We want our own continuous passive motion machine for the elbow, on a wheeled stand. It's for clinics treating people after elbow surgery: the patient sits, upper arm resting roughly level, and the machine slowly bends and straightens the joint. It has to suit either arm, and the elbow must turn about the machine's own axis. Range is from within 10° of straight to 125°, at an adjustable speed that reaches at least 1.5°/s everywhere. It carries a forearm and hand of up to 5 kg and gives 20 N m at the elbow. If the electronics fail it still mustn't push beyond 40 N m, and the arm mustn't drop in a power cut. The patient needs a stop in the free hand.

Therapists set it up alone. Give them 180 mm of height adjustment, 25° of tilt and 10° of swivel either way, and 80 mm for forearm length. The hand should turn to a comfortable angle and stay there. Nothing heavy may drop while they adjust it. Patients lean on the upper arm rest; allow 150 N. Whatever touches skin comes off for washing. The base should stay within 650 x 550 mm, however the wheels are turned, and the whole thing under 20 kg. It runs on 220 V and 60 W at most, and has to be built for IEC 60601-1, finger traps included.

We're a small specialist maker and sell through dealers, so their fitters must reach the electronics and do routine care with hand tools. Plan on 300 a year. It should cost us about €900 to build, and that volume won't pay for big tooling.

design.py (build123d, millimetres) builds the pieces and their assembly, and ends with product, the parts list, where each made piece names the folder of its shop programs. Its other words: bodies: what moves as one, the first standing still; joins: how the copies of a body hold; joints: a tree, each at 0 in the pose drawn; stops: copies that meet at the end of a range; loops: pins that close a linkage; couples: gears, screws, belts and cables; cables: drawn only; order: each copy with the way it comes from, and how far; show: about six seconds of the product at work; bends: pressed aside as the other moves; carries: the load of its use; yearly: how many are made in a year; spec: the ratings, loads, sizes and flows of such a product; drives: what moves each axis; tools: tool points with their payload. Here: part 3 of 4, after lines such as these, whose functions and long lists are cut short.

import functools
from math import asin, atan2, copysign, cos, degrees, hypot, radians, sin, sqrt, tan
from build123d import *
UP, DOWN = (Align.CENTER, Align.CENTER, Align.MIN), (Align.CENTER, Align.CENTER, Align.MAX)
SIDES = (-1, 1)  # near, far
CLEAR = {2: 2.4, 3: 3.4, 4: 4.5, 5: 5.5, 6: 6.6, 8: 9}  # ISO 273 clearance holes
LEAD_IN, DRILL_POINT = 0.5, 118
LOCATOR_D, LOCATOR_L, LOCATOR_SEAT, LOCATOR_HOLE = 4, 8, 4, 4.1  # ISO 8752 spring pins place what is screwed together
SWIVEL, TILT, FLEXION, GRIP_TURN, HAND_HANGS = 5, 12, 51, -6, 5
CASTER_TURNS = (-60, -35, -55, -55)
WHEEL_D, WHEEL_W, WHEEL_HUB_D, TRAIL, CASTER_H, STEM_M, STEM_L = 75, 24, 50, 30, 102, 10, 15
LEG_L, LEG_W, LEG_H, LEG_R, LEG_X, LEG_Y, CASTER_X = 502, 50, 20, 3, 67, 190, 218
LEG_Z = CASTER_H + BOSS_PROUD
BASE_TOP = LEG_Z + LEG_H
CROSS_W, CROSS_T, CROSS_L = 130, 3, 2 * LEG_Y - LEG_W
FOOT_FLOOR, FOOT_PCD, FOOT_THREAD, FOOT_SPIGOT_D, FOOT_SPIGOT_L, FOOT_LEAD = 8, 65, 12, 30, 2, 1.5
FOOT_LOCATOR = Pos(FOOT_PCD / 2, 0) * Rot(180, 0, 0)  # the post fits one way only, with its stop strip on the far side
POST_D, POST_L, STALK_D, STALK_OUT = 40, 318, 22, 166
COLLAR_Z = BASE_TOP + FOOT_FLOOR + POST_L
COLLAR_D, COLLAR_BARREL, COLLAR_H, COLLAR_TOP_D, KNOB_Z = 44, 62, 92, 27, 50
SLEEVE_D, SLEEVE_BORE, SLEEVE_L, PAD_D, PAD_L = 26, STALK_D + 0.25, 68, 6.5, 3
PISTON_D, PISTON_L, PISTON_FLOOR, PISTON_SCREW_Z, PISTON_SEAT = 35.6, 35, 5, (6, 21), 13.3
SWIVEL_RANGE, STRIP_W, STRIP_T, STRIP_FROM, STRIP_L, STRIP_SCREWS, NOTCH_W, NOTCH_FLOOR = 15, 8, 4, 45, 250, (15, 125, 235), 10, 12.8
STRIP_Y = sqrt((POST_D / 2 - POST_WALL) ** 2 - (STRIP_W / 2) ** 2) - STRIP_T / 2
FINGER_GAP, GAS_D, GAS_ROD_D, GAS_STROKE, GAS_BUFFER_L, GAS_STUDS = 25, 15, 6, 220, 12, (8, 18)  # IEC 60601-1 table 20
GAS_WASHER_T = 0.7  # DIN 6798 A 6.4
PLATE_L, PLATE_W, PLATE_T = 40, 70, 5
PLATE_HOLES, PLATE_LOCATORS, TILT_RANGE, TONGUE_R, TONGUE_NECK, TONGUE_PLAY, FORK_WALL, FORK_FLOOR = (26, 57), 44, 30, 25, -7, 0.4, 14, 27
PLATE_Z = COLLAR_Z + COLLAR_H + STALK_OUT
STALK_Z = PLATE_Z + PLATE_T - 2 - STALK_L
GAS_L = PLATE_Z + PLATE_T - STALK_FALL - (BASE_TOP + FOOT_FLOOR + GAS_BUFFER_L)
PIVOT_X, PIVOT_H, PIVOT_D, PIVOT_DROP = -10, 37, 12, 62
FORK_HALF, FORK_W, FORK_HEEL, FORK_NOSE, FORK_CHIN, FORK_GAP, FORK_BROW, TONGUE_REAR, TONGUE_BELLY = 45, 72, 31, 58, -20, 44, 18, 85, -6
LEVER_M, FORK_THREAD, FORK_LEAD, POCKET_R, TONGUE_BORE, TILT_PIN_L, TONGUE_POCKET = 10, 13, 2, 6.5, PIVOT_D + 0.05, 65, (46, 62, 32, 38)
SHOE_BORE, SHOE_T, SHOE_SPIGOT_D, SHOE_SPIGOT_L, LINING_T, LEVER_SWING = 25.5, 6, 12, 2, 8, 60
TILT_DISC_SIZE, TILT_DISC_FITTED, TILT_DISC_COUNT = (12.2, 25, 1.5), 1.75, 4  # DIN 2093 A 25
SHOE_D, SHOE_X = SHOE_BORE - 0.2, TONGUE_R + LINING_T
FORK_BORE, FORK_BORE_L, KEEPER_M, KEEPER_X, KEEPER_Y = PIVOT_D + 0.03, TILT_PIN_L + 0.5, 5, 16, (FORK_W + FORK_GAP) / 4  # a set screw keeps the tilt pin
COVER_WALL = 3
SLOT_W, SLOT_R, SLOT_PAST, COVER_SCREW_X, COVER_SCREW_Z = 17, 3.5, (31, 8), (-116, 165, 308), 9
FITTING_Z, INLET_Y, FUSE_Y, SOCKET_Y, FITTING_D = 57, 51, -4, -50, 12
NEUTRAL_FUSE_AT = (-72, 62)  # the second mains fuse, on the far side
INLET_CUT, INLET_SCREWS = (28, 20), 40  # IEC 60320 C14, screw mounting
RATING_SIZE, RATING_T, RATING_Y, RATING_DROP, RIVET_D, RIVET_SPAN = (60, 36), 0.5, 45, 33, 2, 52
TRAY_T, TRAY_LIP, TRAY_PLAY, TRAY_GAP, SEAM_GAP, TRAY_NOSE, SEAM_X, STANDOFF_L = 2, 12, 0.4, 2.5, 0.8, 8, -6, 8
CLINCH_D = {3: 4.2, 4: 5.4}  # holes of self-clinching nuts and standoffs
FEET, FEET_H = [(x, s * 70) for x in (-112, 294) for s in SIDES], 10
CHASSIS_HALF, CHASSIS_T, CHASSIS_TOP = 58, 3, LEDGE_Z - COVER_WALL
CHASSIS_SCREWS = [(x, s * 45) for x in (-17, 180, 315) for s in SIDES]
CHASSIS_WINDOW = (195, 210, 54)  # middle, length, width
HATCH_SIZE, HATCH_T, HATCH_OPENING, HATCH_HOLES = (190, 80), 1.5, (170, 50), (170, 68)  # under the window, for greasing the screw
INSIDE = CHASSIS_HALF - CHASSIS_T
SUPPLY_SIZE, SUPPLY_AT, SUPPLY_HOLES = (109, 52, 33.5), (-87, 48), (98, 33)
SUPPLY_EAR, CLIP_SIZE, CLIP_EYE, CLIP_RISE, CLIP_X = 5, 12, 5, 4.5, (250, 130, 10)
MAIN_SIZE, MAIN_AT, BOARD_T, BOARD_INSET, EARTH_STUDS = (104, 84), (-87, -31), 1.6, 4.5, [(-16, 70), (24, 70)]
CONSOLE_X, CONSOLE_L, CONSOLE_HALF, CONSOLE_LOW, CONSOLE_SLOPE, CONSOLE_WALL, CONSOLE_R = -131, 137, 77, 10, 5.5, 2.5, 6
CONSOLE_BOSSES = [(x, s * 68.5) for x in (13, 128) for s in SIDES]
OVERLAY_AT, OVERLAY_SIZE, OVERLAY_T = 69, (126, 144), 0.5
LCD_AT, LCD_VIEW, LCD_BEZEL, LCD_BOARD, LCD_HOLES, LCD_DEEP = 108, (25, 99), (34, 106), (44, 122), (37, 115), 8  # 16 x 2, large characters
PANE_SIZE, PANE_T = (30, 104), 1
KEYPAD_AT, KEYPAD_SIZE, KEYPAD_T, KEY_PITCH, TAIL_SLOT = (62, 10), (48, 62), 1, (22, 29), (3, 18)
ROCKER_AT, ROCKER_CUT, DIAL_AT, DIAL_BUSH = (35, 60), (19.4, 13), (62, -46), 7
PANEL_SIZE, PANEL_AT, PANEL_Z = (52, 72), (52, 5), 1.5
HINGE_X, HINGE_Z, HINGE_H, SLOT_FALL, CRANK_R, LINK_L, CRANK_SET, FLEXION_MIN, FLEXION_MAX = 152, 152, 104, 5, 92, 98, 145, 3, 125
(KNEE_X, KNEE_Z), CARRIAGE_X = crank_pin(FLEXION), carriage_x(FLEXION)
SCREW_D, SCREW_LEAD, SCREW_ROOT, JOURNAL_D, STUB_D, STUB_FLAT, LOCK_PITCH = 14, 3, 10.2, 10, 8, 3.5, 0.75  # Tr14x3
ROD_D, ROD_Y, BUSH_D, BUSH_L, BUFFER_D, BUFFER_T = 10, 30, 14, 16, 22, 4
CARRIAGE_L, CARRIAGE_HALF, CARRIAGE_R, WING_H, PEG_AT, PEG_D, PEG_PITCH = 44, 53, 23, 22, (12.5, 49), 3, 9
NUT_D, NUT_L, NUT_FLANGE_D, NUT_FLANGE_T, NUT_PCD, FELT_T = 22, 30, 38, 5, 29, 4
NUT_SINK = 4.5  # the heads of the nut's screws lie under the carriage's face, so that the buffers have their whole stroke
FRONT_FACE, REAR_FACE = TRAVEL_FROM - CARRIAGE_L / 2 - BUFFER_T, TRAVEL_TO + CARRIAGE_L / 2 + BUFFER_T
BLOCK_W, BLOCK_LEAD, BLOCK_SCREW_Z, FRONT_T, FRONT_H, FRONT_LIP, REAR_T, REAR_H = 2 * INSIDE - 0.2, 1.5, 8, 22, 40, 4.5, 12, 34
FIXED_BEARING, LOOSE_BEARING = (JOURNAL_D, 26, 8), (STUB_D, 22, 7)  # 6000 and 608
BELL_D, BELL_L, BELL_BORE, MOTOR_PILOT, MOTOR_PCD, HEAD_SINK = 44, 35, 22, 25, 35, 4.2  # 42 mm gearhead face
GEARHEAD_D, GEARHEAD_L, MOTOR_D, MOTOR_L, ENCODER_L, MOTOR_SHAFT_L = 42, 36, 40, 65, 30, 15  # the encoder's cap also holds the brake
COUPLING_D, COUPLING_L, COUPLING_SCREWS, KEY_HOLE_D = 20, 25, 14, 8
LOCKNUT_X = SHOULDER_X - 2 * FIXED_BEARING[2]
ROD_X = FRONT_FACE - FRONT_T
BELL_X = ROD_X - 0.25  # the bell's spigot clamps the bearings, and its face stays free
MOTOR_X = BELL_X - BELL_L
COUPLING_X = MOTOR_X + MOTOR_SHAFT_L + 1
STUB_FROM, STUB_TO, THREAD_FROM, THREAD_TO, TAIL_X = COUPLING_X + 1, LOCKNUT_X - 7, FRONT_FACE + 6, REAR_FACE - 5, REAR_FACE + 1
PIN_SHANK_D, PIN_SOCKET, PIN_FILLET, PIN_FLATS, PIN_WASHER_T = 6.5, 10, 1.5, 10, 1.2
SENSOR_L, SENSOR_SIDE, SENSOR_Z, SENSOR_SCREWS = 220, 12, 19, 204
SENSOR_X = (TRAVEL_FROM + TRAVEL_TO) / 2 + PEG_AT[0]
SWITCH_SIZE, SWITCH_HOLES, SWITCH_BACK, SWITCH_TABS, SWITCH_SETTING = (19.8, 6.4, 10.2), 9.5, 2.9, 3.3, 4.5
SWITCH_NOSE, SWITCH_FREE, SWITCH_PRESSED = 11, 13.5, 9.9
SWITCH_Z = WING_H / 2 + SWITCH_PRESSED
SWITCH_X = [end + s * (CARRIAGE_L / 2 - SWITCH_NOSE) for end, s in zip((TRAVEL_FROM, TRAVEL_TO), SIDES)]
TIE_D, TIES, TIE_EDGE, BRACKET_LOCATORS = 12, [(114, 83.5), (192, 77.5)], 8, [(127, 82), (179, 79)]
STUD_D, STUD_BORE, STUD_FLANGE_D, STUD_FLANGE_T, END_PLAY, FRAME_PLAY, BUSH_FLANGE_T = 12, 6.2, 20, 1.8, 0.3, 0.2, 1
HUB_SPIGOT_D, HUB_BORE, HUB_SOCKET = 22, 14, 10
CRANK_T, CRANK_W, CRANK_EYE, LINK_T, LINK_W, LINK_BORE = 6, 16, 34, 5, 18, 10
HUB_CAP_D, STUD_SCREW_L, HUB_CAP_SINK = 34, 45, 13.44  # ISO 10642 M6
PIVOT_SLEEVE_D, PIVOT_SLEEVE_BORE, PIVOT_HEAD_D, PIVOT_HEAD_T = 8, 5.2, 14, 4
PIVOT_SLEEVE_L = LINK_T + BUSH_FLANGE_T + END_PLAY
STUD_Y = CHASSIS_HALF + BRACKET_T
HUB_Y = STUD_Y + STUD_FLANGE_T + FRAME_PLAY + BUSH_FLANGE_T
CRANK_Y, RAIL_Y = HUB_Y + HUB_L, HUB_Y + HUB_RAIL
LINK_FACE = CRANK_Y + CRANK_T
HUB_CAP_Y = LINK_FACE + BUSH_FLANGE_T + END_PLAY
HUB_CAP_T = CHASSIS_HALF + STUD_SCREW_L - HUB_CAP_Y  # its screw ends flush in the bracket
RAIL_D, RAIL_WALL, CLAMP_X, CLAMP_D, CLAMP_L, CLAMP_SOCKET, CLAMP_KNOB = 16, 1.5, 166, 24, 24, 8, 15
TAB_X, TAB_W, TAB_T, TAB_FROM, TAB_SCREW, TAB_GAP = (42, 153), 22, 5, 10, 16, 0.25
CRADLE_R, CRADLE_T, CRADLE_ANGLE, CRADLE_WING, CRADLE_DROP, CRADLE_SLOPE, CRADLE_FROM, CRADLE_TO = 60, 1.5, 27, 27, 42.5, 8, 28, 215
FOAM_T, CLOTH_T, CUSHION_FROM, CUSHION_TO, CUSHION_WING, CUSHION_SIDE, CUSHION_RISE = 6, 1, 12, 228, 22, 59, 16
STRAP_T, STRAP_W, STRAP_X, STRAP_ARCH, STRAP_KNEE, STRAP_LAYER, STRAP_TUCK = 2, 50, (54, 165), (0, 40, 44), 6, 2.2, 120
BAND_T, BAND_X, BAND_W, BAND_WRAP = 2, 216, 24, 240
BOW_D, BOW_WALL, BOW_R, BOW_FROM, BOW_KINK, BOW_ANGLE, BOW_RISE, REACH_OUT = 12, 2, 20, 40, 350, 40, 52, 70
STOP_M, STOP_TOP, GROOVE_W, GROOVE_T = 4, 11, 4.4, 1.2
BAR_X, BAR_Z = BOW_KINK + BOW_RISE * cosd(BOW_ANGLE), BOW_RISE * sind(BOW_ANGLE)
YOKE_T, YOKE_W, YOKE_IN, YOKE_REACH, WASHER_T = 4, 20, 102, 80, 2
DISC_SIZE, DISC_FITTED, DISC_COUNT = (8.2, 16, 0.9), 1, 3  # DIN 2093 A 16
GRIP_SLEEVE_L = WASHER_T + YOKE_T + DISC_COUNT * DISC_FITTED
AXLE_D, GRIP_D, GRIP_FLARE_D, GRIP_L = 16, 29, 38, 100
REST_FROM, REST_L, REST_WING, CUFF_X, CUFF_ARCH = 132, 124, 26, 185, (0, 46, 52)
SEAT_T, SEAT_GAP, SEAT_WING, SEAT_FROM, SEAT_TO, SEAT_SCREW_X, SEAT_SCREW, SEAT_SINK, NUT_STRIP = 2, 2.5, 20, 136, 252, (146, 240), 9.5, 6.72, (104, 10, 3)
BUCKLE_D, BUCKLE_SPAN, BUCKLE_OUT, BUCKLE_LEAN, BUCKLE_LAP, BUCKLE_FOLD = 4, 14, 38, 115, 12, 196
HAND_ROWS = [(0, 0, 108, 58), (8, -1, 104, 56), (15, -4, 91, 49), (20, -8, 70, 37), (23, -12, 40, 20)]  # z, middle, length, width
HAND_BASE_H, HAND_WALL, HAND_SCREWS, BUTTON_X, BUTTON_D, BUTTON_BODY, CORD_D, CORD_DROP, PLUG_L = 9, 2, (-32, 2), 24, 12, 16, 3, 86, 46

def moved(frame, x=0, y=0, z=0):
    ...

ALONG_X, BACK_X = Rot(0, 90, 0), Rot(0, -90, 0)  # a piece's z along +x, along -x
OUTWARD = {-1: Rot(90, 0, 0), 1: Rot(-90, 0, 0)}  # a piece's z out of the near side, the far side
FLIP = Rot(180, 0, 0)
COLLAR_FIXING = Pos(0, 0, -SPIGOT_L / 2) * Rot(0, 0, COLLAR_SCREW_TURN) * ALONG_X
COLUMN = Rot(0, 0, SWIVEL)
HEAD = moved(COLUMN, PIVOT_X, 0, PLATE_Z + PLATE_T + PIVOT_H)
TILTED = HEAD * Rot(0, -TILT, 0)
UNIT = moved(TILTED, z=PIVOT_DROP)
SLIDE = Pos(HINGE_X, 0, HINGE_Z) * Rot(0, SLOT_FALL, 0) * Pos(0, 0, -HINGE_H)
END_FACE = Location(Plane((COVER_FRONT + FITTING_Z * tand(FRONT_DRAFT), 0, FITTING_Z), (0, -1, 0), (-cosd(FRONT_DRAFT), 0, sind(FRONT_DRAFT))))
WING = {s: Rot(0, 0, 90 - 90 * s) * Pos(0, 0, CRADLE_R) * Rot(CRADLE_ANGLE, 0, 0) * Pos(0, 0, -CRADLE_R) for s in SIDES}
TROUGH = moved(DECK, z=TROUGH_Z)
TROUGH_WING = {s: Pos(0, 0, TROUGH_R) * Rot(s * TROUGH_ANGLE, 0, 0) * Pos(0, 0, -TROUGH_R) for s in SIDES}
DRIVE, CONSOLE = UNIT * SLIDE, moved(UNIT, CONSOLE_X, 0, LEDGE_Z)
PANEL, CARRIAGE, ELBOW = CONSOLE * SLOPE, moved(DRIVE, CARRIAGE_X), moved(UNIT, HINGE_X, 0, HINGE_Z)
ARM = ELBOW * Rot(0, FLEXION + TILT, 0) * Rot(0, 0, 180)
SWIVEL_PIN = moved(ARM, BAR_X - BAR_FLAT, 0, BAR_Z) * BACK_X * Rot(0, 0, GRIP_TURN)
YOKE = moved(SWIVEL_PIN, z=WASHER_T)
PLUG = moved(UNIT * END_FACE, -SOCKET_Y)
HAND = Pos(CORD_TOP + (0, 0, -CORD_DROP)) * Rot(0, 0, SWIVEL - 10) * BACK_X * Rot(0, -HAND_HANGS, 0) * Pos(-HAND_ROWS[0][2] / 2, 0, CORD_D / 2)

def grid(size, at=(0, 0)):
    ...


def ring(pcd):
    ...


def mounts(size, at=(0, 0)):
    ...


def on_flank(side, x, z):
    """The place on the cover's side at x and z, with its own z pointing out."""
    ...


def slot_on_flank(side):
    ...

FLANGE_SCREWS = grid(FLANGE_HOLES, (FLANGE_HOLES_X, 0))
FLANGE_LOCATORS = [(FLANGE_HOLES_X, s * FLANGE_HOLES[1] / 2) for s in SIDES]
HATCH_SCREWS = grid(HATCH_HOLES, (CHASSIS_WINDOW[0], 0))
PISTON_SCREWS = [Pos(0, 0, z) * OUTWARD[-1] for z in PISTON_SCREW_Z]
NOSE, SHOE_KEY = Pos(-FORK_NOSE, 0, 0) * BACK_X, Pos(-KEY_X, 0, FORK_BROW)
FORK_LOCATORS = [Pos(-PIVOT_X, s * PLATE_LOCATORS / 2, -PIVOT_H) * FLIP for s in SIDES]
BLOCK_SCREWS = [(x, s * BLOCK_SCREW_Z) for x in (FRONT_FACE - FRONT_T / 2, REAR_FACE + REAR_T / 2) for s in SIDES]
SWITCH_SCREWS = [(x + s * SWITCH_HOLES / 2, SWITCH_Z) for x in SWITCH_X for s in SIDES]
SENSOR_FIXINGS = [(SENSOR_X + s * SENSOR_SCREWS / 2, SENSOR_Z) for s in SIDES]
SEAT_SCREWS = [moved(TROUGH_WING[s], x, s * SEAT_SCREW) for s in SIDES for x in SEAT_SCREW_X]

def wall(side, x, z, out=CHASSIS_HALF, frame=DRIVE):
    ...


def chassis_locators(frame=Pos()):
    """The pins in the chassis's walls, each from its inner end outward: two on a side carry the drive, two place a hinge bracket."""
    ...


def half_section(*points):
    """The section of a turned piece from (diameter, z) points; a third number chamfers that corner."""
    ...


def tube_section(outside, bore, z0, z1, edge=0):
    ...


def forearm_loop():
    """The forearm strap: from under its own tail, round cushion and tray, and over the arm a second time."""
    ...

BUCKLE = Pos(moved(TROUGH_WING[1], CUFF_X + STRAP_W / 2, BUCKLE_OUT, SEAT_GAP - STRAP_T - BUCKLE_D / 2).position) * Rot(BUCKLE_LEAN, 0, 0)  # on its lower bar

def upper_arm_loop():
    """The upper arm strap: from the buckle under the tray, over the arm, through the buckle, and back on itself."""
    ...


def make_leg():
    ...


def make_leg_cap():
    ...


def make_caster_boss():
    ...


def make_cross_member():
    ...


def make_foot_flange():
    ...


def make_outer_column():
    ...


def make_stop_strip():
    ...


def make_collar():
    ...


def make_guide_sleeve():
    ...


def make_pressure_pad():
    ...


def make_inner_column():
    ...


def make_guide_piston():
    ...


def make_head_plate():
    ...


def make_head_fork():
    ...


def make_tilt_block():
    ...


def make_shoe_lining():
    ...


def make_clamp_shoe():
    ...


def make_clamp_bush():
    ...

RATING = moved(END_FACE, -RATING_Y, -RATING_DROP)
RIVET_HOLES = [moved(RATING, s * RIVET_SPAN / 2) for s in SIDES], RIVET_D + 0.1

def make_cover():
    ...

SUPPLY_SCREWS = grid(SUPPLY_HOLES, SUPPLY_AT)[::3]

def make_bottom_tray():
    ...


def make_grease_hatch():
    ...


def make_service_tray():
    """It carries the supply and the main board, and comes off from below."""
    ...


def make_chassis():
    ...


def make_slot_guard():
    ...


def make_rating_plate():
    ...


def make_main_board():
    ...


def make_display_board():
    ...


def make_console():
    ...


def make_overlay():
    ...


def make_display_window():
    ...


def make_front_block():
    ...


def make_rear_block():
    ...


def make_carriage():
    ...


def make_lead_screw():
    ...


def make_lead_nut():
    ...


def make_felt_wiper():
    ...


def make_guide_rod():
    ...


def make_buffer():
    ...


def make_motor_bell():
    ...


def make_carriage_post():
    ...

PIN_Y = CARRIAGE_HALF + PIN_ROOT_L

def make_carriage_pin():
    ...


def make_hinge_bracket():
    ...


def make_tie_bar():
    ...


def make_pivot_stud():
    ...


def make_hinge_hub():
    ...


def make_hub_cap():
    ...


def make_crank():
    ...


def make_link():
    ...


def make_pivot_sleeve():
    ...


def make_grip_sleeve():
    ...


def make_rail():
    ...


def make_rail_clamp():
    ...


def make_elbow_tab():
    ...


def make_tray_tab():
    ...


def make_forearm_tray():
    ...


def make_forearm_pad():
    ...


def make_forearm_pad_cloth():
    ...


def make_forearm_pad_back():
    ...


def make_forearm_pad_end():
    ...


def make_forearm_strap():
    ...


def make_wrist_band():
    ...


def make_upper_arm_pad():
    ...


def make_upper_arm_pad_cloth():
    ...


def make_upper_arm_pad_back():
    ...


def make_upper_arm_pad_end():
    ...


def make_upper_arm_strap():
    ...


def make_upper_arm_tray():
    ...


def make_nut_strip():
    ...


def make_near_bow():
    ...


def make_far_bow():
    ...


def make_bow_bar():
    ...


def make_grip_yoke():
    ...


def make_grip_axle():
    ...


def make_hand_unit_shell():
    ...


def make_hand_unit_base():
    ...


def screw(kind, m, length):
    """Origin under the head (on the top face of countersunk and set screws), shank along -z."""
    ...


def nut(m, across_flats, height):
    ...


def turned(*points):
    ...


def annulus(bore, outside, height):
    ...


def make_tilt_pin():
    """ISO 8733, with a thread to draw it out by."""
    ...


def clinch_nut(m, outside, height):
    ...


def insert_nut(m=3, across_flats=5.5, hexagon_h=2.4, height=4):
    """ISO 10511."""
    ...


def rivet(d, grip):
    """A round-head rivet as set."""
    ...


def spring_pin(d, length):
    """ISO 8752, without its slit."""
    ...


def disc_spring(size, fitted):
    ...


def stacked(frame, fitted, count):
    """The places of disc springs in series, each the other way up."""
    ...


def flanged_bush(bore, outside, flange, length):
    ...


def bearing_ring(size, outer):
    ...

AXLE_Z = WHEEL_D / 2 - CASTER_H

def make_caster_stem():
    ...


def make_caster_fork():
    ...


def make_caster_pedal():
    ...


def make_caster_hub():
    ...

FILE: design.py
def make_caster_tyre():
    with BuildPart() as tyre:
        revolve(tube_section(WHEEL_D, WHEEL_HUB_D, -WHEEL_W / 2, WHEEL_W / 2), Axis.Z)
        fillet(tyre.edges().filter_by(GeomType.CIRCLE).group_by(SortBy.RADIUS)[-1], 8)
    return tyre.part


def make_column_knob():
    with BuildPart() as knob:
        revolve(half_section((0, 0), (8, 0, 0.6), (8, 11), (18, 11), (20, 26), (48, 28), (48, 40), (0, 40)), Axis.Z)
        fillet(knob.edges().filter_by(GeomType.CIRCLE).group_by(SortBy.RADIUS)[-1], 3)
    return knob.part


def make_gas_spring():
    with BuildPart() as cylinder:
        bore, top = GAS_ROD_D + 0.1, GAS_STROKE + 25 - GAS_L
        revolve(half_section((0, GAS_STUDS[0]), (6, GAS_STUDS[0], 0.6), (6, 0), (GAS_D, 0, 1), (GAS_D, -GAS_L, 1.5), (bore, -GAS_L), (bore, top), (0, top)), Axis.Z)
    return cylinder.part


def make_gas_spring_rod():
    with BuildPart() as rod:
        top = GAS_BUFFER_L + GAS_STROKE + 20
        revolve(half_section((0, -GAS_STUDS[1]), (6, -GAS_STUDS[1], 0.6), (6, 0), (GAS_D - 1, 0), (GAS_D - 1, GAS_BUFFER_L, 1), (GAS_ROD_D, GAS_BUFFER_L), (GAS_ROD_D, top), (0, top)), Axis.Z)
    return rod.part


LEVER_STUD, LEVER_NECK, LEVER_HUB, LEVER_SKIRT = 25, 5, 30, 18


def make_clamp_stud():
    with BuildPart() as stud:
        neck, head = LEVER_STUD + LEVER_NECK, LEVER_STUD + LEVER_NECK + 22
        revolve(half_section((0, 0), (LEVER_M, 0, 0.8), (LEVER_M, LEVER_STUD), (17, LEVER_STUD), (17, neck), (8, neck), (8, head), (12, head), (12, head + 5), (0, head + 5)), Axis.Z)
    return stud.part


def make_clamp_lever():
    with BuildPart() as lever:
        foot = LEVER_STUD + LEVER_NECK
        top = foot + LEVER_HUB
        revolve(half_section((0, foot), (17.2, foot), (17.2, LEVER_SKIRT), (21, LEVER_SKIRT, 0.5), (21, top, 2), (0, top)), Axis.Z)
        for x, width, thick, z in ((-4, 19, 16, top - 10), (-96, 12, 9, top - 8)):
            with BuildSketch(Plane.YZ.offset(x)):
                with Locations((0, z)):
                    RectangleRounded(width, thick, 3.5)
        loft()
        fillet(lever.faces().sort_by(Axis.X)[0].edges(), 3)
        with Locations((0, 0, top)):
            CounterBoreHole(8.1 / 2, 12.5 / 2, LEVER_HUB - 21.9)
    return lever.part


def make_star_knob():
    with BuildPart() as knob:
        with BuildSketch(Plane.XY.offset(18)) as star:
            Circle(18)
            with PolarLocations(22, 6):
                Circle(7.5, mode=Mode.SUBTRACT)
            fillet(star.vertices(), 2)
        extrude(amount=12)
        revolve(half_section((0, 0), (6, 0, 0.6), (6, 8), (13, 8), (15, 18), (22, 18), (22, 30), (16, 32), (0, 32)), Axis.Z)
    return knob.part


def make_hand_grip():
    with BuildPart() as grip:
        with BuildSketch(Plane.XZ):
            with BuildLine():
                end, r, flare = GRIP_L / 2, GRIP_D / 2, GRIP_FLARE_D / 2
                Polyline((flare, end - 8), (flare - 2, end), (AXLE_D / 2, end), (AXLE_D / 2, -end), (flare - 2, -end), (flare, 8 - end))
                Spline((flare, 8 - end), (r + 0.5, 18 - end), (r, 28 - end), (r + 0.5, 0), (r, end - 28), (r + 0.5, end - 18), (flare, end - 8))
            make_face()
        revolve(axis=Axis.Z)
    return grip.part


def make_gearmotor():
    with BuildPart() as motor:
        can, back = -GEARHEAD_L - MOTOR_L, -GEARHEAD_L - MOTOR_L - ENCODER_L
        revolve(half_section((STUB_D + 0.1, 2), (MOTOR_PILOT - 0.03, 2), (MOTOR_PILOT - 0.03, 0), (GEARHEAD_D, 0, 0.5), (GEARHEAD_D, -GEARHEAD_L, 1), (MOTOR_D, -GEARHEAD_L),
                             (MOTOR_D, can, 1.5), (MOTOR_D - 6, can), (MOTOR_D - 6, back, 1), (0, back), (0, -10), (STUB_D + 0.1, -10)), Axis.Z)
        with Locations(*ring(MOTOR_PCD)):
            Cylinder(4 / 2, 10, align=DOWN, mode=Mode.SUBTRACT)
    return motor.part


def make_gearmotor_shaft():
    with BuildPart() as shaft:
        revolve(tube_section(STUB_D - 0.02, 0, -9.9, MOTOR_SHAFT_L, LEAD_IN), Axis.Z)
        with Locations((-STUB_FLAT, 0, 3)):
            Box(1, STUB_D, MOTOR_SHAFT_L, align=(Align.MAX, Align.CENTER, Align.MIN), mode=Mode.SUBTRACT)
    return shaft.part


def make_coupling():
    with BuildPart() as coupling:
        end = COUPLING_L / 2
        revolve(half_section((STUB_D, -end, 0.3), (COUPLING_D, -end, 0.5), (COUPLING_D, -3), (COUPLING_D - 1, -3), (COUPLING_D - 1, 3), (COUPLING_D, 3), (COUPLING_D, end, 0.5), (STUB_D, end, 0.3)), Axis.Z)
        with Locations(*[Pos(0, 0, s * COUPLING_SCREWS / 2) * BACK_X for s in SIDES]):
            Cylinder(4 / 2, COUPLING_D, align=UP, mode=Mode.SUBTRACT)
    return coupling.part


def make_slide_potentiometer():
    with BuildPart() as track:
        Box(SENSOR_L, SENSOR_SIDE, SENSOR_SIDE)
        with Locations((0, 0, -SENSOR_SIDE / 2)):
            Box(SENSOR_L - 4, 4.1, 3, align=UP, mode=Mode.SUBTRACT)
        with Locations(*[Pos(s * SENSOR_SCREWS / 2, SENSOR_SIDE / 2, 0) * OUTWARD[1] for s in SIDES]):
            Cylinder(3 / 2, 7, align=DOWN, mode=Mode.SUBTRACT)
    return track.part


def make_potentiometer_slider():
    with BuildPart() as slider:
        Box(16, 4, 2.95, align=UP)
        Box(16, 4, 1.5, align=DOWN)
        with Locations(*[(s * PEG_PITCH / 2, 0) for s in SIDES]):
            Cylinder(PEG_D / 2, 8, align=DOWN)
    return slider.part


def make_limit_switch():
    with BuildPart() as switch:
        with Locations((0, 0, SWITCH_BACK)):
            Box(*SWITCH_SIZE, align=DOWN)
            with Locations(*[(x, 0) for x in (-8, 0, 8)]):
                Box(0.6, 3, SWITCH_TABS, align=UP)
        with Locations(*[Pos(s * SWITCH_HOLES / 2, 0, 0) * OUTWARD[1] for s in SIDES]):
            Hole(CLEAR[2] / 2)
        add(make_switch_lever(), mode=Mode.SUBTRACT)
    return switch.part


def make_switch_lever():
    with BuildPart() as lever:
        with BuildSketch(Plane.XZ):
            x, z = SWITCH_NOSE, -SWITCH_FREE
            under = [(-8.4, -7.8), (x - 2.8, z + 2.2), (x - 0.6, z), (x + 0.2, z), (x + 1.8, z + 1.6)]
            Polygon((-8.7, -2.7), (-8.7, -7.8), *under, *[(a, b + 0.35) for a, b in under[::-1]], (-8.4, -3), (-7, -3), (-7, -2.7), align=None)
        extrude(amount=1.8, both=True)
    return lever.part


def make_power_supply():
    with BuildPart() as supply:
        length, width, height = SUPPLY_SIZE
        Box(length, width, SUPPLY_EAR, align=UP)
        Box(length - 24, width, height, align=UP)
        with Locations(*[(s * (length / 2 - 6), 0) for s in SIDES]):
            Box(10, 20, 24, align=UP)
        with Locations(*grid(SUPPLY_HOLES)[::3]):
            Hole(3.5 / 2)
    return supply.part


def make_mains_inlet():
    with BuildPart() as inlet:
        with BuildSketch() as flange:
            Polygon((-26, -3), (-15, -12), (15, -12), (26, -3), (26, 3), (15, 12), (-15, 12), (-26, 3), align=None)
            fillet(flange.vertices(), 4)
        extrude(amount=3)
        with BuildSketch():
            RectangleRounded(INLET_CUT[0] - 1, INLET_CUT[1] - 1, 3.5)
        extrude(amount=-16)
        with BuildSketch(Plane.XY.offset(3)):
            Polygon((-12, -8), (12, -8), (12, 3), (7, 8), (-7, 8), (-12, 3), align=None)
        extrude(amount=-16, mode=Mode.SUBTRACT)
        with Locations((-7, -2, -10), (7, -2, -10), (0, 2, -10)):
            Box(2, 4, 22)
        with Locations(*[(s * INLET_SCREWS / 2, 0) for s in SIDES]):
            Hole(CLEAR[3] / 2)
    return inlet.part


def make_fuse_holder():
    with BuildPart() as holder:
        revolve(half_section((0, 9), (14, 9, 1), (14, 2), (17, 2), (17, 0), (FITTING_D, 0), (FITTING_D, -10), (10, -10), (10, -23), (3, -23), (3, -26), (0, -26)), Axis.Z)
        with Locations((0, 0, 9)):
            Box(9, 1.2, 3, mode=Mode.SUBTRACT)
    return holder.part


def make_hand_unit_socket():
    with BuildPart() as socket:
        revolve(half_section((0, -3), (9, -3), (9, 6), (FITTING_D, 6), (FITTING_D, 1.5), (16, 1.5), (16, 0), (FITTING_D, 0), (FITTING_D, -9), (6, -9), (6, -13), (0, -13)), Axis.Z)
    return socket.part


def make_hand_unit_plug():
    with BuildPart() as plug:
        revolve(half_section((0, -3), (8.9, -3), (8.9, 6), (FITTING_D, 6), (FITTING_D, 2), (16, 2, 0.5), (16, 12, 1), (13, 12), (12, 24), (6, PLUG_L), (0, PLUG_L)), Axis.Z)
    return plug.part


def make_earth_lug():
    with BuildPart() as lug:
        with BuildSketch():
            Circle(4.5)
            with Locations((-8, 0)):
                Rectangle(12, 4)
            Circle(4.3 / 2, mode=Mode.SUBTRACT)
        extrude(amount=0.8)
        with Locations((-11, 0, 0)):
            Box(6, 4, 3.6, align=UP)
    return lug.part


def make_cable_clip():
    with BuildPart() as clip:
        Box(CLIP_SIZE, CLIP_SIZE, 1, align=UP)
        Box(CLIP_SIZE / 2, CLIP_EYE + 2, CLIP_RISE + CLIP_EYE / 2 + 1, align=UP)
        with Locations(Pos(0, 0, CLIP_RISE) * ALONG_X):
            Hole(CLIP_EYE / 2)
    return clip.part


def make_display():
    with BuildPart() as display:
        Box(*LCD_BEZEL, LCD_DEEP, align=UP)
        Box(LCD_VIEW[0] - 1, LCD_VIEW[1] - 1, LCD_DEEP + 1, align=UP)
        Box(*LCD_BOARD, BOARD_T, align=DOWN)
        with Locations(*grid(LCD_HOLES)):
            Hole(CLEAR[3] / 2)
    return display.part


def make_keypad():
    with BuildPart() as keypad:
        with BuildSketch():
            RectangleRounded(*KEYPAD_SIZE, 3)
        extrude(amount=KEYPAD_T)
        with BuildSketch(Plane.XY.offset(KEYPAD_T)):
            with Locations(*grid(KEY_PITCH)):
                RectangleRounded(14, 20, 3)
        extrude(amount=0.8, taper=30)
    return keypad.part


def make_power_switch():
    with BuildPart() as switch:
        Box(19, 12.7, 11, align=DOWN)
        Box(21, 15, 2, align=UP)
        with Locations(*grid((7, 6))):
            Box(0.8, 4.8, 17, align=DOWN)
        with BuildSketch(Plane.XZ):
            Polygon((-8, 2), (8, 2), (8, 5), (0, 3.2), (-8, 3), align=None)
        extrude(amount=5, both=True)
    return switch.part


def make_speed_potentiometer():
    with BuildPart() as pot:
        revolve(half_section((0, -9), (17, -9, 1), (17, 0), (DIAL_BUSH, 0), (DIAL_BUSH, 7), (6, 7), (6, 18), (0, 18)), Axis.Z)
        with Locations((-10, 0, -2)):
            Box(8, 14, 1.2)
    return pot.part


def make_speed_knob():
    with BuildPart() as knob:
        revolve(half_section((14, 0), (36, 0), (36, 1.5), (25, 4), (23, 19, 1.5), (0, 19), (0, 14), (6, 14), (6, 4), (14, 4)), Axis.Z)
        with Locations((0, 0, 5)):
            with PolarLocations(13.2, 12):
                Cylinder(1.8, 14, align=UP, mode=Mode.SUBTRACT)
    return knob.part


def make_stop_button():
    with BuildPart() as button:
        Box(BUTTON_BODY, BUTTON_BODY, BUTTON_BODY, align=UP)
        revolve(half_section((0, BUTTON_BODY), (BUTTON_D, BUTTON_BODY), (BUTTON_D, 28.5, 1.5), (0, 28.5)), Axis.Z)
    return button.part


def make_strap_buckle():
    with BuildPart() as loop:
        with BuildSketch(mode=Mode.PRIVATE) as middle:
            RectangleRounded(STRAP_W + 3 * BUCKLE_D, BUCKLE_SPAN, 5, align=(Align.CENTER, Align.MIN))
        with BuildSketch(Plane.YZ):
            Circle(BUCKLE_D / 2)
        sweep(path=middle.sketch.wire())
    return loop.part


# ---- Places
CASTERS = [Pos(LEG_X + i * CASTER_X, s * LEG_Y, CASTER_H) * Rot(0, 0, turn) for (i, s), turn in zip([(i, s) for i in SIDES for s in SIDES], CASTER_TURNS)]
WHEELS = [moved(c, TRAIL, 0, AXLE_Z) * OUTWARD[1] for c in CASTERS]
LEGS = [Pos(LEG_X, s * LEG_Y, LEG_Z + LEG_H / 2) for s in SIDES]
LEG_CAPS = [leg * Rot(0, 0, turn) * Pos((LEG_L - LEG_H) / 2, 0, 0) * Rot(0, 45, 0) for leg in LEGS for turn in (0, 180)]
STALK = moved(COLUMN, z=STALK_Z)
COLLAR_SCREW = Pos(0, 0, COLLAR_Z) * COLLAR_FIXING
POST = Pos(0, 0, BASE_TOP + FOOT_FLOOR)
SHOE = moved(HEAD, -SHOE_X) * BACK_X
LEVER = moved(SHOE, z=SHOE_T + SHOE_SPIGOT_L)
KNOB_AXIS = Pos(0, 0, COLLAR_Z + KNOB_Z) * BACK_X

COVER_SCREWS = [UNIT * on_flank(s, x, COVER_SCREW_Z) for s in SIDES for x in COVER_SCREW_X]
ENDS = UNIT * END_FACE
INLET, FUSES = moved(ENDS, -INLET_Y), [moved(ENDS, -FUSE_Y), UNIT * on_flank(1, *NEUTRAL_FUSE_AT)]
SUPPLY, MAIN = moved(UNIT, *SUPPLY_AT, TRAY_T), moved(UNIT, *MAIN_AT, STANDOFF_L)
LCD, DISPLAY_BOARD = moved(PANEL, LCD_AT, 0, -CONSOLE_WALL - LCD_DEEP), moved(CONSOLE, *PANEL_AT, PANEL_Z) * FLIP
AXIS = DRIVE * ALONG_X
SWITCHES = [moved(DRIVE, x, SWITCH_SIZE[1] / 2 - INSIDE, SWITCH_Z) * Rot(0, 0, turn) for x, turn in zip(SWITCH_X, (180, 0))]
CLIPS = [*[Pos(x, -CHASSIS_HALF - 10, TRAY_T) for x in CLIP_X], *[moved(SLIDE, FRONT_FACE - FRONT_T / 2, s * (ROD_Y + 14), FRONT_H / 2) for s in SIDES]]  # in the housing
SENSOR = moved(DRIVE, SENSOR_X, INSIDE - SENSOR_SIDE / 2, SENSOR_Z)
CARRIAGE_FACE = moved(CARRIAGE, -CARRIAGE_L / 2) * ALONG_X
NUT = moved(CARRIAGE_FACE, z=NUT_SINK)
HUBS = {s: ARM * OUTWARD[-s] for s in SIDES}  # z out along the hinge, x along the rail
RAILS = {s: moved(ARM, y=-s * RAIL_Y) * ALONG_X for s in SIDES}
KNEE = moved(DRIVE, KNEE_X, 0, KNEE_Z)
LINK = Pos((KNEE.position + CARRIAGE.position) / 2) * Rot(0, 0, SWIVEL) * Rot(0, degrees(atan2(KNEE_Z, CARRIAGE_X - KNEE_X)) + SLOT_FALL - TILT, 0)
PIVOTS = [moved(p * OUTWARD[s], z=LINK_FACE) for s in SIDES for p in (KNEE, CARRIAGE)]
CRADLE = moved(ARM * Rot(0, -CRADLE_SLOPE, 0), z=-CRADLE_DROP)
TABS = [moved(CRADLE, x) * WING[-s] for s in SIDES for x in TAB_X]
TAB_TURNS = (Pos(0, 0, -TAB_T), Rot(0, 180, 0))  # the far tabs are the near ones turned over
SADDLE, ACROSS = UNIT * TROUGH, Location(Plane.YZ)
FOAM, REST_FOAM = moved(CRADLE, z=CRADLE_T + CLOTH_T), moved(SADDLE, REST_FROM, 0, SEAT_GAP + SEAT_T + CLOTH_T)
LOCATORS = [moved(Pos(0, 0, BASE_TOP) * FOOT_LOCATOR, z=-LOCATOR_SEAT - 1), *[moved(HEAD * place, z=-LOCATOR_SEAT) for place in FORK_LOCATORS],
            *[moved(UNIT, *p, -LOCATOR_SEAT) for p in FLANGE_LOCATORS], *chassis_locators(UNIT), moved(HEAD * SHOE_KEY, z=-LOCATOR_L)]
GRIP = moved(YOKE, z=YOKE_REACH)


if __name__ == "__main__":
    leg, leg_cap, boss, stem, caster_fork, pedal, wheel_hub, tyre = (f() for f in (make_leg, make_leg_cap, make_caster_boss, make_caster_stem, make_caster_fork, make_caster_pedal, make_caster_hub, make_caster_tyre))
    rod, buffer, post, pin, guard, limit_switch, switch_lever, bracket, tie = (f() for f in (make_guide_rod, make_buffer, make_carriage_post, make_carriage_pin, make_slot_guard, make_limit_switch, make_switch_lever, make_hinge_bracket, make_tie_bar))
    stud, hub, cap, crank, link, sleeve, rail, clamp = (f() for f in (make_pivot_stud, make_hinge_hub, make_hub_cap, make_crank, make_link, make_pivot_sleeve, make_rail, make_rail_clamp))
    elbow_tab, tab, star_knob, strap, lug, clip, lock_nut = (f() for f in (make_elbow_tab, make_tray_tab, make_star_knob, make_forearm_strap, make_earth_lug, make_cable_clip, insert_nut))
    fuse_holder, nut_strip, pad_end, rest_end = (f() for f in (make_fuse_holder, make_nut_strip, make_forearm_pad_end, make_upper_arm_pad_end))
    tapping = screw("TAPPING", 2.9, 9.5)
    assembly = Compound(children=[
        Pos(0, 0, BASE_TOP) * Rot(0, 0, 90) * FLIP * make_cross_member(),  # Cross member-1
        *[place * leg for place in LEGS],  # Leg
        *[place * leg_cap for place in LEG_CAPS],  # Leg cap
        *[place * boss for place in CASTERS],  # Caster boss
        *[place * stem for place in CASTERS],  # Caster stem
        *[place * caster_fork for place in CASTERS],  # Caster fork
        *[place * pedal for place in CASTERS[2:]],  # Caster pedal
        *[place * wheel_hub for place in WHEELS],  # Caster hub
        *[place * tyre for place in WHEELS],  # Caster tyre
        Pos(0, 0, BASE_TOP) * make_foot_flange(),  # Foot flange-1
        *[Pos(*p, BASE_TOP - CROSS_T) * FLIP * screw("ISO4762", 8, 12) for p in ring(FOOT_PCD)],  # Foot screw
        *[place * spring_pin(LOCATOR_D, LOCATOR_L) for place in LOCATORS],  # Locating pin
        POST * make_outer_column(),  # Outer column-1
        moved(POST, 0, STRIP_Y, STRIP_FROM) * make_stop_strip(),  # Stop strip-1
        *[wall(1, 0, STRIP_FROM + z, POST_D / 2, POST) * screw("ISO7380", 4, 6) for z in STRIP_SCREWS],  # Strip screw, thread lock
        moved(COLUMN, z=PLATE_Z + PLATE_T) * make_gas_spring(),  # Gas spring-1
        POST * make_gas_spring_rod(),  # Gas spring rod-1
        Pos(0, 0, BASE_TOP - FOOT_SPIGOT_L) * FLIP * annulus(6.4, 11, GAS_WASHER_T),  # Gas spring lock washer-1
        Pos(0, 0, BASE_TOP - FOOT_SPIGOT_L - GAS_WASHER_T) * FLIP * nut(6, 10, 5.2),  # Gas spring nut-1
        Pos(0, 0, COLLAR_Z) * make_collar(),  # Collar-1
        moved(COLLAR_SCREW, z=POST_D / 2) * screw("ISO7380", 5, 8),  # Collar screw, thread lock-1
        Pos(0, 0, COLLAR_Z) * make_guide_sleeve(),  # Guide sleeve-1
        moved(KNOB_AXIS, z=STALK_D / 2) * make_pressure_pad(),  # Pressure pad-1
        moved(KNOB_AXIS, z=STALK_D / 2 + PAD_L) * make_column_knob(),  # Column knob-1
        STALK * make_inner_column(),  # Inner column-1
        STALK * make_guide_piston(),  # Guide piston-1
        *[moved(STALK * place, z=PISTON_SEAT) * screw("ISO4762", 4, 5) for place in PISTON_SCREWS],  # Piston screw, thread lock
        moved(COLUMN, z=PLATE_Z) * make_head_plate(),  # Head plate-1
        *[moved(COLUMN, *p, PLATE_Z) * FLIP * screw("ISO7380", 5, 16) for p in grid(PLATE_HOLES)],  # Fork screw
        HEAD * make_head_fork(),  # Head fork-1
        wall(1, 0, 0, FORK_W / 2, HEAD) * make_tilt_pin(),  # Tilt pin-1
        moved(HEAD, PIVOT_D / 2 + 8, KEEPER_Y) * ALONG_X * screw("ISO4026", KEEPER_M, 8),  # Tilt pin set screw, thread lock-1
        SHOE * FLIP * make_shoe_lining(),  # Shoe lining-1
        SHOE * make_clamp_shoe(),  # Clamp shoe-1
        *[place * disc_spring(TILT_DISC_SIZE, TILT_DISC_FITTED) for place in stacked(moved(SHOE, z=SHOE_T), TILT_DISC_FITTED, TILT_DISC_COUNT)],  # Shoe disc spring
        HEAD * NOSE * make_clamp_bush(),  # Clamp bush-1
        LEVER * make_clamp_stud(),  # Clamp stud-1
        LEVER * make_clamp_lever(),  # Clamp lever-1
        TILTED * make_tilt_block(),  # Tilt block-1
        UNIT * make_bottom_tray(),  # Bottom tray-1
        moved(UNIT, CHASSIS_WINDOW[0], 0, -HATCH_T) * make_grease_hatch(),  # Grease hatch-1
        *[moved(UNIT, *p, -HATCH_T) * FLIP * screw("ISO7380", 3, 8) for p in HATCH_SCREWS],  # Hatch screw
        UNIT * make_service_tray(),  # Service tray-1
        *[moved(UNIT, *p) * turned((0, 0), (20, 0), (20 - 0.4 * FEET_H, -FEET_H), (0, -FEET_H)) for p in FEET],  # Rubber foot
        *[moved(p, z=-COVER_WALL - TRAY_PLAY - TRAY_T) * FLIP * clinch_nut(3, 6.3, 1.5) for p in COVER_SCREWS],  # Clinch nut
        *[moved(UNIT, *p) * annulus(3, CLINCH_D[3], STANDOFF_L) for p in mounts(MAIN_SIZE, MAIN_AT)],  # Standoff
        *[moved(UNIT, *p) * turned((0, 0), (4, 0), (4, 12, 0.45), (0, 12)) for p in EARTH_STUDS],  # Earth stud
        *[moved(UNIT, *p, TRAY_T) * lug for p in EARTH_STUDS],  # Earth lug
        *[moved(UNIT, *p, TRAY_T + 0.8) * annulus(4.3, 8, 0.5) for p in EARTH_STUDS],  # Earth lock washer
        *[moved(UNIT, *p, TRAY_T + 1.3) * nut(4, 7, 3.2) for p in EARTH_STUDS],  # Earth nut
        *[UNIT * place * clip for place in CLIPS],  # Cable clip
        UNIT * make_chassis(),  # Chassis-1
        *[moved(UNIT, *p, TRAY_T + CHASSIS_T) * screw("ISO7380", 6, 16) for p in FLANGE_SCREWS],  # Tilt block screw, thread lock
        *[moved(UNIT, *p) * FLIP * screw("ISO7380", 3, 5) for p in CHASSIS_SCREWS],  # Chassis screw, thread lock
        SUPPLY * make_power_supply(),  # Power supply-1
        *[moved(UNIT, *p) * FLIP * screw("ISO7045", 3, 12) for p in SUPPLY_SCREWS],  # Supply screw
        *[moved(UNIT, *p, TRAY_T + SUPPLY_EAR) * lock_nut for p in SUPPLY_SCREWS],  # Supply nut
        MAIN * make_main_board(),  # Main board-1
        *[moved(MAIN, *p, BOARD_T) * screw("ISO7045", 3, 8) for p in mounts(MAIN_SIZE)],  # Board screw
        moved(DRIVE, FRONT_FACE - FRONT_T / 2) * make_front_block(),  # Front block-1
        moved(DRIVE, REAR_FACE + REAR_T / 2) * make_rear_block(),  # Rear block-1
        *[wall(s, *p) * screw("ISO7380", 5, 12) for s in SIDES for p in BLOCK_SCREWS],  # Block screw, thread lock
        *[moved(AXIS, 0, s * ROD_Y, ROD_X) * rod for s in SIDES],  # Guide rod
        *[moved(DRIVE, FRONT_FACE - FRONT_T / 2, s * ROD_Y, ROD_D / 2 + 6) * screw("ISO4026", 4, 6) for s in SIDES],  # Rod set screw, thread lock
        *[moved(AXIS, 0, s * ROD_Y, x) * buffer for x in (FRONT_FACE, REAR_FACE - BUFFER_T) for s in SIDES],  # Buffer
        *[moved(AXIS, z=LOCKNUT_X + k * FIXED_BEARING[2]) * bearing_ring(FIXED_BEARING, True) for k in (0, 1)],  # Fixed bearing outer ring
        *[moved(AXIS, z=LOCKNUT_X + k * FIXED_BEARING[2]) * bearing_ring(FIXED_BEARING, False) for k in (0, 1)],  # Fixed bearing inner ring
        moved(AXIS, z=TAIL_X) * bearing_ring(LOOSE_BEARING, True),  # Floating bearing outer ring-1
        moved(AXIS, z=TAIL_X) * bearing_ring(LOOSE_BEARING, False),  # Floating bearing inner ring-1
        AXIS * make_lead_screw(),  # Lead screw-1
        moved(AXIS, z=LOCKNUT_X - 5) * nut(JOURNAL_D, 16, 5),  # Locknut, thread lock-1
        moved(AXIS, z=COUPLING_X) * make_coupling(),  # Coupling-1
        *[moved(DRIVE, COUPLING_X + s * COUPLING_SCREWS / 2, 0, STUB_FLAT + 6) * screw("ISO4026", 4, 6) for s in SIDES],  # Coupling set screw, thread lock
        moved(DRIVE, BELL_X) * BACK_X * make_motor_bell(),  # Motor bell-1
        moved(AXIS, z=MOTOR_X) * make_gearmotor(),  # Gearmotor-1
        moved(AXIS, z=MOTOR_X) * make_gearmotor_shaft(),  # Gearmotor shaft-1
        *[moved(AXIS, *p, FRONT_FACE - HEAD_SINK) * screw("ISO4762", 4, 60) for p in ring(MOTOR_PCD)],  # Motor screw
        CARRIAGE * make_carriage(),  # Carriage-1
        *[moved(CARRIAGE_FACE, 0, s * ROD_Y, z) * annulus(ROD_D + 0.04, BUSH_D, BUSH_L) for z in (0, CARRIAGE_L - BUSH_L) for s in SIDES],  # Guide bush
        NUT * make_lead_nut(),  # Lead nut-1
        *[moved(NUT, *p) * FLIP * screw("ISO4762", 4, 12) for p in ring(NUT_PCD)],  # Nut screw, thread lock
        moved(NUT, z=NUT_L) * make_felt_wiper(),  # Felt wiper-1
        *[wall(s, 0, 0, CARRIAGE_HALF, CARRIAGE) * post for s in SIDES],  # Carriage post
        *[wall(s, 0, 0, PIN_Y, CARRIAGE) * pin for s in SIDES],  # Carriage pin
        SENSOR * make_slide_potentiometer(),  # Slide potentiometer-1
        moved(CARRIAGE, *PEG_AT, SENSOR_Z - SENSOR_SIDE / 2) * make_potentiometer_slider(),  # Potentiometer slider-1
        *[wall(1, *p) * screw("ISO7045", 3, 8) for p in SENSOR_FIXINGS],  # Sensor screw
        *[place * limit_switch for place in SWITCHES],  # Limit switch
        *[place * switch_lever for place in SWITCHES],  # Switch lever
        *[wall(-1, *p) * annulus(2.7, 8, 0.8) for p in SWITCH_SCREWS],  # Switch washer
        *[wall(-1, *p, CHASSIS_HALF + 0.8) * screw("ISO4762", 2, 12) for p in SWITCH_SCREWS],  # Switch screw
        *[wall(-1, *p, INSIDE - SWITCH_SIZE[1] - 1.6) * nut(2, 4, 1.6) for p in SWITCH_SCREWS],  # Switch nut, thread lock
        *[moved(UNIT, y=y) * OUTWARD[-1] * bracket for y in (-CHASSIS_HALF, STUD_Y)],  # Hinge bracket
        *[wall(1, *p, 0, UNIT) * tie for p in TIES],  # Tie bar
        *[wall(s, *p, STUD_Y, UNIT) * screw("ISO7380", 6, 20) for s in SIDES for p in TIES],  # Bracket screw, thread lock
        UNIT * make_cover(),  # Cover-1
        *[place * annulus(3.2, 7, 0.5) for place in COVER_SCREWS],  # Cover washer
        *[moved(place, z=0.5) * screw("ISO7045", 3, 8) for place in COVER_SCREWS],  # Cover screw
        *[moved(UNIT * slot_on_flank(s), z=-COVER_WALL) * guard for s in SIDES],  # Slot guard
        UNIT * RATING * make_rating_plate(),  # Rating plate-1
        *[moved(UNIT * place, z=RATING_T) * rivet(RIVET_D, RATING_T + COVER_WALL) for place in RIVET_HOLES[0]],  # Plate rivet
        INLET * make_mains_inlet(),  # Mains inlet-1
        *[moved(INLET, s * INLET_SCREWS / 2, 0, 3) * screw("ISO7045", 3, 12) for s in SIDES],  # Inlet screw
        *[moved(INLET, s * INLET_SCREWS / 2, 0, -COVER_WALL) * FLIP * lock_nut for s in SIDES],  # Inlet nut
        *[place * fuse_holder for place in FUSES],  # Fuse holder
        PLUG * make_hand_unit_socket(),  # Hand unit socket-1
        *[moved(place, z=-COVER_WALL - 3) * nut(FITTING_D, 15, 3) for place in (FUSES[0], PLUG, FUSES[1])],  # Panel nut
        PLUG * make_hand_unit_plug(),  # Hand unit plug-1
        CONSOLE * make_console(),  # Console-1
        *[moved(CONSOLE, *p, -COVER_WALL) * FLIP * tapping for p in CONSOLE_BOSSES],  # Console screw
        PANEL * make_overlay(),  # Overlay-1
        moved(PANEL, LCD_AT, 0, -PANE_T) * make_display_window(),  # Display window-1
        LCD * make_display(),  # Display-1
        *[moved(LCD, *p, -BOARD_T) * FLIP * tapping for p in grid(LCD_HOLES)],  # Display screw
        DISPLAY_BOARD * make_display_board(),  # Display board-1
        *[moved(DISPLAY_BOARD, *p, BOARD_T) * tapping for p in mounts(PANEL_SIZE)],  # Display board screw
        moved(PANEL, *KEYPAD_AT) * make_keypad(),  # Keypad-1
        moved(PANEL, *ROCKER_AT, OVERLAY_T) * make_power_switch(),  # Power switch-1
        moved(PANEL, *DIAL_AT, -CONSOLE_WALL) * make_speed_potentiometer(),  # Speed potentiometer-1
        moved(PANEL, *DIAL_AT) * nut(DIAL_BUSH, 10, 2),  # Potentiometer nut-1
        moved(PANEL, *DIAL_AT, 1.5) * make_speed_knob(),  # Speed knob-1
        *[moved(HUBS[s], z=STUD_Y) * stud for s in SIDES],  # Pivot stud
        *[moved(HUBS[s], z=HUB_CAP_Y) * cap for s in SIDES],  # Hub cap
        *[moved(HUBS[s], z=HUB_CAP_Y + HUB_CAP_T) * screw("ISO10642", 6, STUD_SCREW_L) for s in SIDES],  # Stud screw, thread lock
        *[moved(HUBS[s], z=HUB_Y) * hub for s in SIDES],  # Hinge hub
        *[HUBS[s] * end * flanged_bush(STUD_D + 0.04, HUB_BORE, 20, 10) for s in SIDES for end in (Pos(0, 0, HUB_Y - BUSH_FLANGE_T), Pos(0, 0, LINK_FACE + BUSH_FLANGE_T) * FLIP)],  # Hub bush
        *[ARM * Rot(0, CRANK_SET, 0) * OUTWARD[-s] * Pos(0, 0, CRANK_Y) * crank for s in SIDES],  # Crank
        *[moved(LINK * OUTWARD[s], z=LINK_FACE + BUSH_FLANGE_T) * link for s in SIDES],  # Link
        *[place * flanged_bush(PIVOT_SLEEVE_D + 0.04, LINK_BORE, 15, LINK_T + BUSH_FLANGE_T) for place in PIVOTS],  # Link bush
        *[place * sleeve for place in PIVOTS[::2]],  # Pivot sleeve
        *[moved(place, z=PIVOT_SLEEVE_L + PIVOT_HEAD_T) * screw("ISO7380", 5, 16) for place in PIVOTS[::2]],  # Pivot screw, thread lock
        *[moved(place, z=PIVOT_SLEEVE_L) * annulus(5.3, 15, PIN_WASHER_T) for place in PIVOTS[1::2]],  # Pin washer
        *[moved(place, z=PIVOT_SLEEVE_L + PIN_WASHER_T) * screw("ISO7380", 5, 8) for place in PIVOTS[1::2]],  # Pin screw, thread lock
        *[moved(RAILS[s], z=HUB_SOCKET) * rail for s in SIDES],  # Rail
        *[moved(RAILS[s], z=CLAMP_X) * Rot(0, 0, 90 + 90 * s) * clamp for s in SIDES],  # Rail clamp
        *[moved(HUBS[s], CLAMP_X + CLAMP_KNOB, 0, RAIL_Y + BOW_D / 2) * star_knob for s in SIDES],  # Star knob
        *[moved(RAILS[s], z=CLAMP_X + CLAMP_KNOB) * Rot(0, 0, 90 + 90 * s) * Pos(STOP_TOP, 0, 0) * ALONG_X * screw("ISO4026", STOP_M, 6) for s in SIDES],  # Bow stop screw, thread lock
        *[place * turn * elbow_tab for place, turn in zip(TABS[::2], TAB_TURNS)],  # Elbow tab
        *[place * turn * tab for place, turn in zip(TABS[1::2], TAB_TURNS)],  # Tray tab
        CRADLE * make_forearm_tray(),  # Forearm tray-1
        *[moved(place, 0, TAB_SCREW, CRADLE_T) * clinch_nut(4, 7.9, 2) for place in TABS],  # Tray nut
        *[moved(place, 0, TAB_SCREW, -TAB_T) * FLIP * screw("ISO7380", 4, 8) for place in TABS],  # Tray screw, thread lock
        FOAM * make_forearm_pad(),  # Forearm pad-1
        moved(FOAM, z=FOAM_T) * make_forearm_pad_cloth(),  # Forearm pad cloth-1
        moved(FOAM, z=-CLOTH_T) * make_forearm_pad_back(),  # Forearm pad back-1
        *[moved(FOAM, x) * ACROSS * pad_end for x in (CUSHION_FROM, CUSHION_TO - CLOTH_T)],  # Forearm pad end
        *[moved(CRADLE, x) * forearm_loop()[0] * strap for x in STRAP_X],  # Forearm strap
        moved(CRADLE, BAND_X, 0, CRADLE_T - BAND_T) * make_wrist_band(),  # Wrist band-1
        ARM * make_near_bow(),  # Near bow-1
        ARM * make_far_bow(),  # Far bow-1
        moved(ARM, BAR_X, 0, BAR_Z) * OUTWARD[1] * make_bow_bar(),  # Bow bar-1
        SWIVEL_PIN * annulus(8.4, 16, WASHER_T),  # Friction washer-1
        *[place * disc_spring(DISC_SIZE, DISC_FITTED) for place in stacked(moved(YOKE, z=YOKE_T), DISC_FITTED, DISC_COUNT)],  # Disc spring
        SWIVEL_PIN * make_grip_sleeve(),  # Grip sleeve-1
        moved(SWIVEL_PIN, z=GRIP_SLEEVE_L + PIVOT_HEAD_T) * screw("ISO7380", 5, 20),  # Yoke screw, thread lock-1
        YOKE * make_grip_yoke(),  # Grip yoke-1
        GRIP * OUTWARD[1] * make_grip_axle(),  # Grip axle-1
        GRIP * OUTWARD[1] * make_hand_grip(),  # Hand grip-1
        *[wall(s, 0, 0, YOKE_IN / 2 + YOKE_T, GRIP) * screw("ISO7380", 6, 16) for s in SIDES],  # Grip screw, thread lock
        moved(SADDLE, z=SEAT_GAP) * make_upper_arm_tray(),  # Upper arm tray-1
        *[SADDLE * place * annulus(3.2, 8, SEAT_GAP) for place in SEAT_SCREWS],  # Saddle spacer
        *[moved(SADDLE * TROUGH_WING[s], sum(SEAT_SCREW_X) / 2, s * SEAT_SCREW, -COVER_WALL - NUT_STRIP[2]) * nut_strip for s in SIDES],  # Nut strip
        *[moved(SADDLE * place, z=SEAT_GAP + SEAT_T) * screw("ISO10642", 3, 12) for place in SEAT_SCREWS],  # Saddle screw, nylon patch
        REST_FOAM * make_upper_arm_pad(),  # Upper arm pad-1
        moved(REST_FOAM, z=FOAM_T) * make_upper_arm_pad_cloth(),  # Upper arm pad cloth-1
        moved(REST_FOAM, z=-CLOTH_T) * make_upper_arm_pad_back(),  # Upper arm pad back-1
        *[moved(REST_FOAM, x) * ACROSS * rest_end for x in (0, REST_L - CLOTH_T)],  # Upper arm pad end
        moved(SADDLE, CUFF_X) * upper_arm_loop()[0] * make_upper_arm_strap(),  # Upper arm strap-1
        SADDLE * BUCKLE * make_strap_buckle(),  # Strap buckle-1
        HAND * make_hand_unit_base(),  # Hand unit base-1
        HAND * make_hand_unit_shell(),  # Hand unit shell-1
        moved(HAND, BUTTON_X, 0, HAND_WALL - HAND_BASE_H) * make_stop_button(),  # Stop button-1
        moved(HAND, HAND_ROWS[0][2] / 2 - HAND_WALL - 0.5, 0, -CORD_D / 2) * BACK_X * annulus(CORD_D, 5.5, 4),  # Cord stop-1
        *[moved(HAND, x, 0, -HAND_WALL) * FLIP * tapping for x in HAND_SCREWS],  # Hand unit screw
    ])


# ---- Product
CREAM, WHITE, STEEL, CHROME, BLACK = "#e4e3cd paint", "#e9ebf4 plastic", "stainless steel", "chrome", "black plastic"
S235, SS304, AL6061 = "mild steel S235", "stainless steel 304", "aluminium 6061-T6"
MADE = {
    "Cross member": (S235, CREAM), "Leg": (S235, CREAM), "Leg cap": (S235, CREAM), "Caster boss": (S235, CREAM), "Foot flange": (S235, CREAM), "Outer column": (S235, CREAM),
    "Collar": ("free-cutting steel 11SMnPb30", CHROME), "Guide sleeve": ("acetal (POM)", "white plastic"), "Pressure pad": ("brass C360", "brass"),
    "Inner column": (S235, CHROME), "Guide piston": ("acetal (POM)", "white plastic"), "Head plate": (S235, CHROME),
    "Head fork": (AL6061, "#c3c6a2 paint"), "Clamp shoe": ("brass C360", "brass"), "Tilt block": (AL6061, "#85888c aluminium"),
    "Bottom tray": ("aluminium 5052-H32", "aluminium"), "Service tray": ("aluminium 5052-H32", "aluminium"), "Chassis": (S235, "blackened steel"), "Main board": ("FR4", "green plastic"), "Display board": ("FR4", "green plastic"),
    "Front block": (AL6061, "aluminium"), "Rear block": (AL6061, "aluminium"), "Carriage": (AL6061, "aluminium"), "Motor bell": (AL6061, "aluminium"), "Tie bar": (AL6061, "aluminium"),
    "Guide rod": ("hardened shaft steel", "steel"), "Buffer": ("rubber NBR", "black rubber"), "Lead screw": ("steel C45", "steel"), "Lead nut": ("phosphor bronze", "bronze"),

    "Felt wiper": ("felt", "white felt"), "Carriage post": ("stainless steel 303", STEEL), "Carriage pin": ("alloy steel 42CrMo4", "nickel"), "Hinge bracket": (S235, "#dfe3ec paint"),
    "Cover": ("ABS V0", WHITE), "Slot guard": ("ABS V0", BLACK), "Rating plate": ("aluminium 5052-H32", "aluminium"),
    "Console": ("ABS V0", "#a9b8bc plastic"), "Overlay": ("PET", "#dfe9f2 plastic"), "Display window": ("acrylic", "clear"),
    "Pivot stud": ("stainless steel 420", STEEL), "Hub cap": (AL6061, "#45b0a2 paint"), "Hinge hub": (SS304, STEEL), "Crank": (SS304, STEEL), "Link": (SS304, STEEL),
    "Pivot sleeve": ("brass C360", CHROME), "Rail": (SS304, STEEL), "Rail clamp": (SS304, STEEL), "Tray tab": (SS304, STEEL), "Elbow tab": (SS304, STEEL),
    "Forearm tray": ("aluminium 5052-H32", "#202022 paint"), "Forearm pad": ("foam", "black foam"), "Forearm pad cloth": ("fabric", "black fabric"), "Forearm strap": ("fabric", "black fabric"), "Wrist band": ("fabric", "black fabric"),
    "Near bow": (SS304, STEEL), "Far bow": (SS304, STEEL), "Bow bar": (SS304, STEEL), "Grip yoke": (SS304, STEEL), "Grip axle": (AL6061, "aluminium"),
    "Upper arm pad": ("foam", "black foam"), "Upper arm pad cloth": ("fabric", "black fabric"), "Upper arm strap": ("fabric", "#2e3040 fabric"), "Hand unit base": ("ABS", WHITE), "Hand unit shell": ("ABS", WHITE),
    "Stop strip": (S235, "blackened steel"), "Shoe lining": ("phenolic laminate", "dark brown plastic"), "Clamp bush": ("free-cutting steel 11SMnPb30", "blackened steel"), "Grease hatch": ("aluminium 5052-H32", "aluminium"),
    "Grip sleeve": ("brass C360", CHROME), "Upper arm tray": ("aluminium 5052-H32", "#202022 paint"), "Nut strip": (S235, "blackened steel"),
    "Forearm pad end": ("fabric", "black fabric"), "Upper arm pad end": ("fabric", "black fabric"), "Forearm pad back": ("fabric", "black fabric"), "Upper arm pad back": ("fabric", "black fabric"),
}
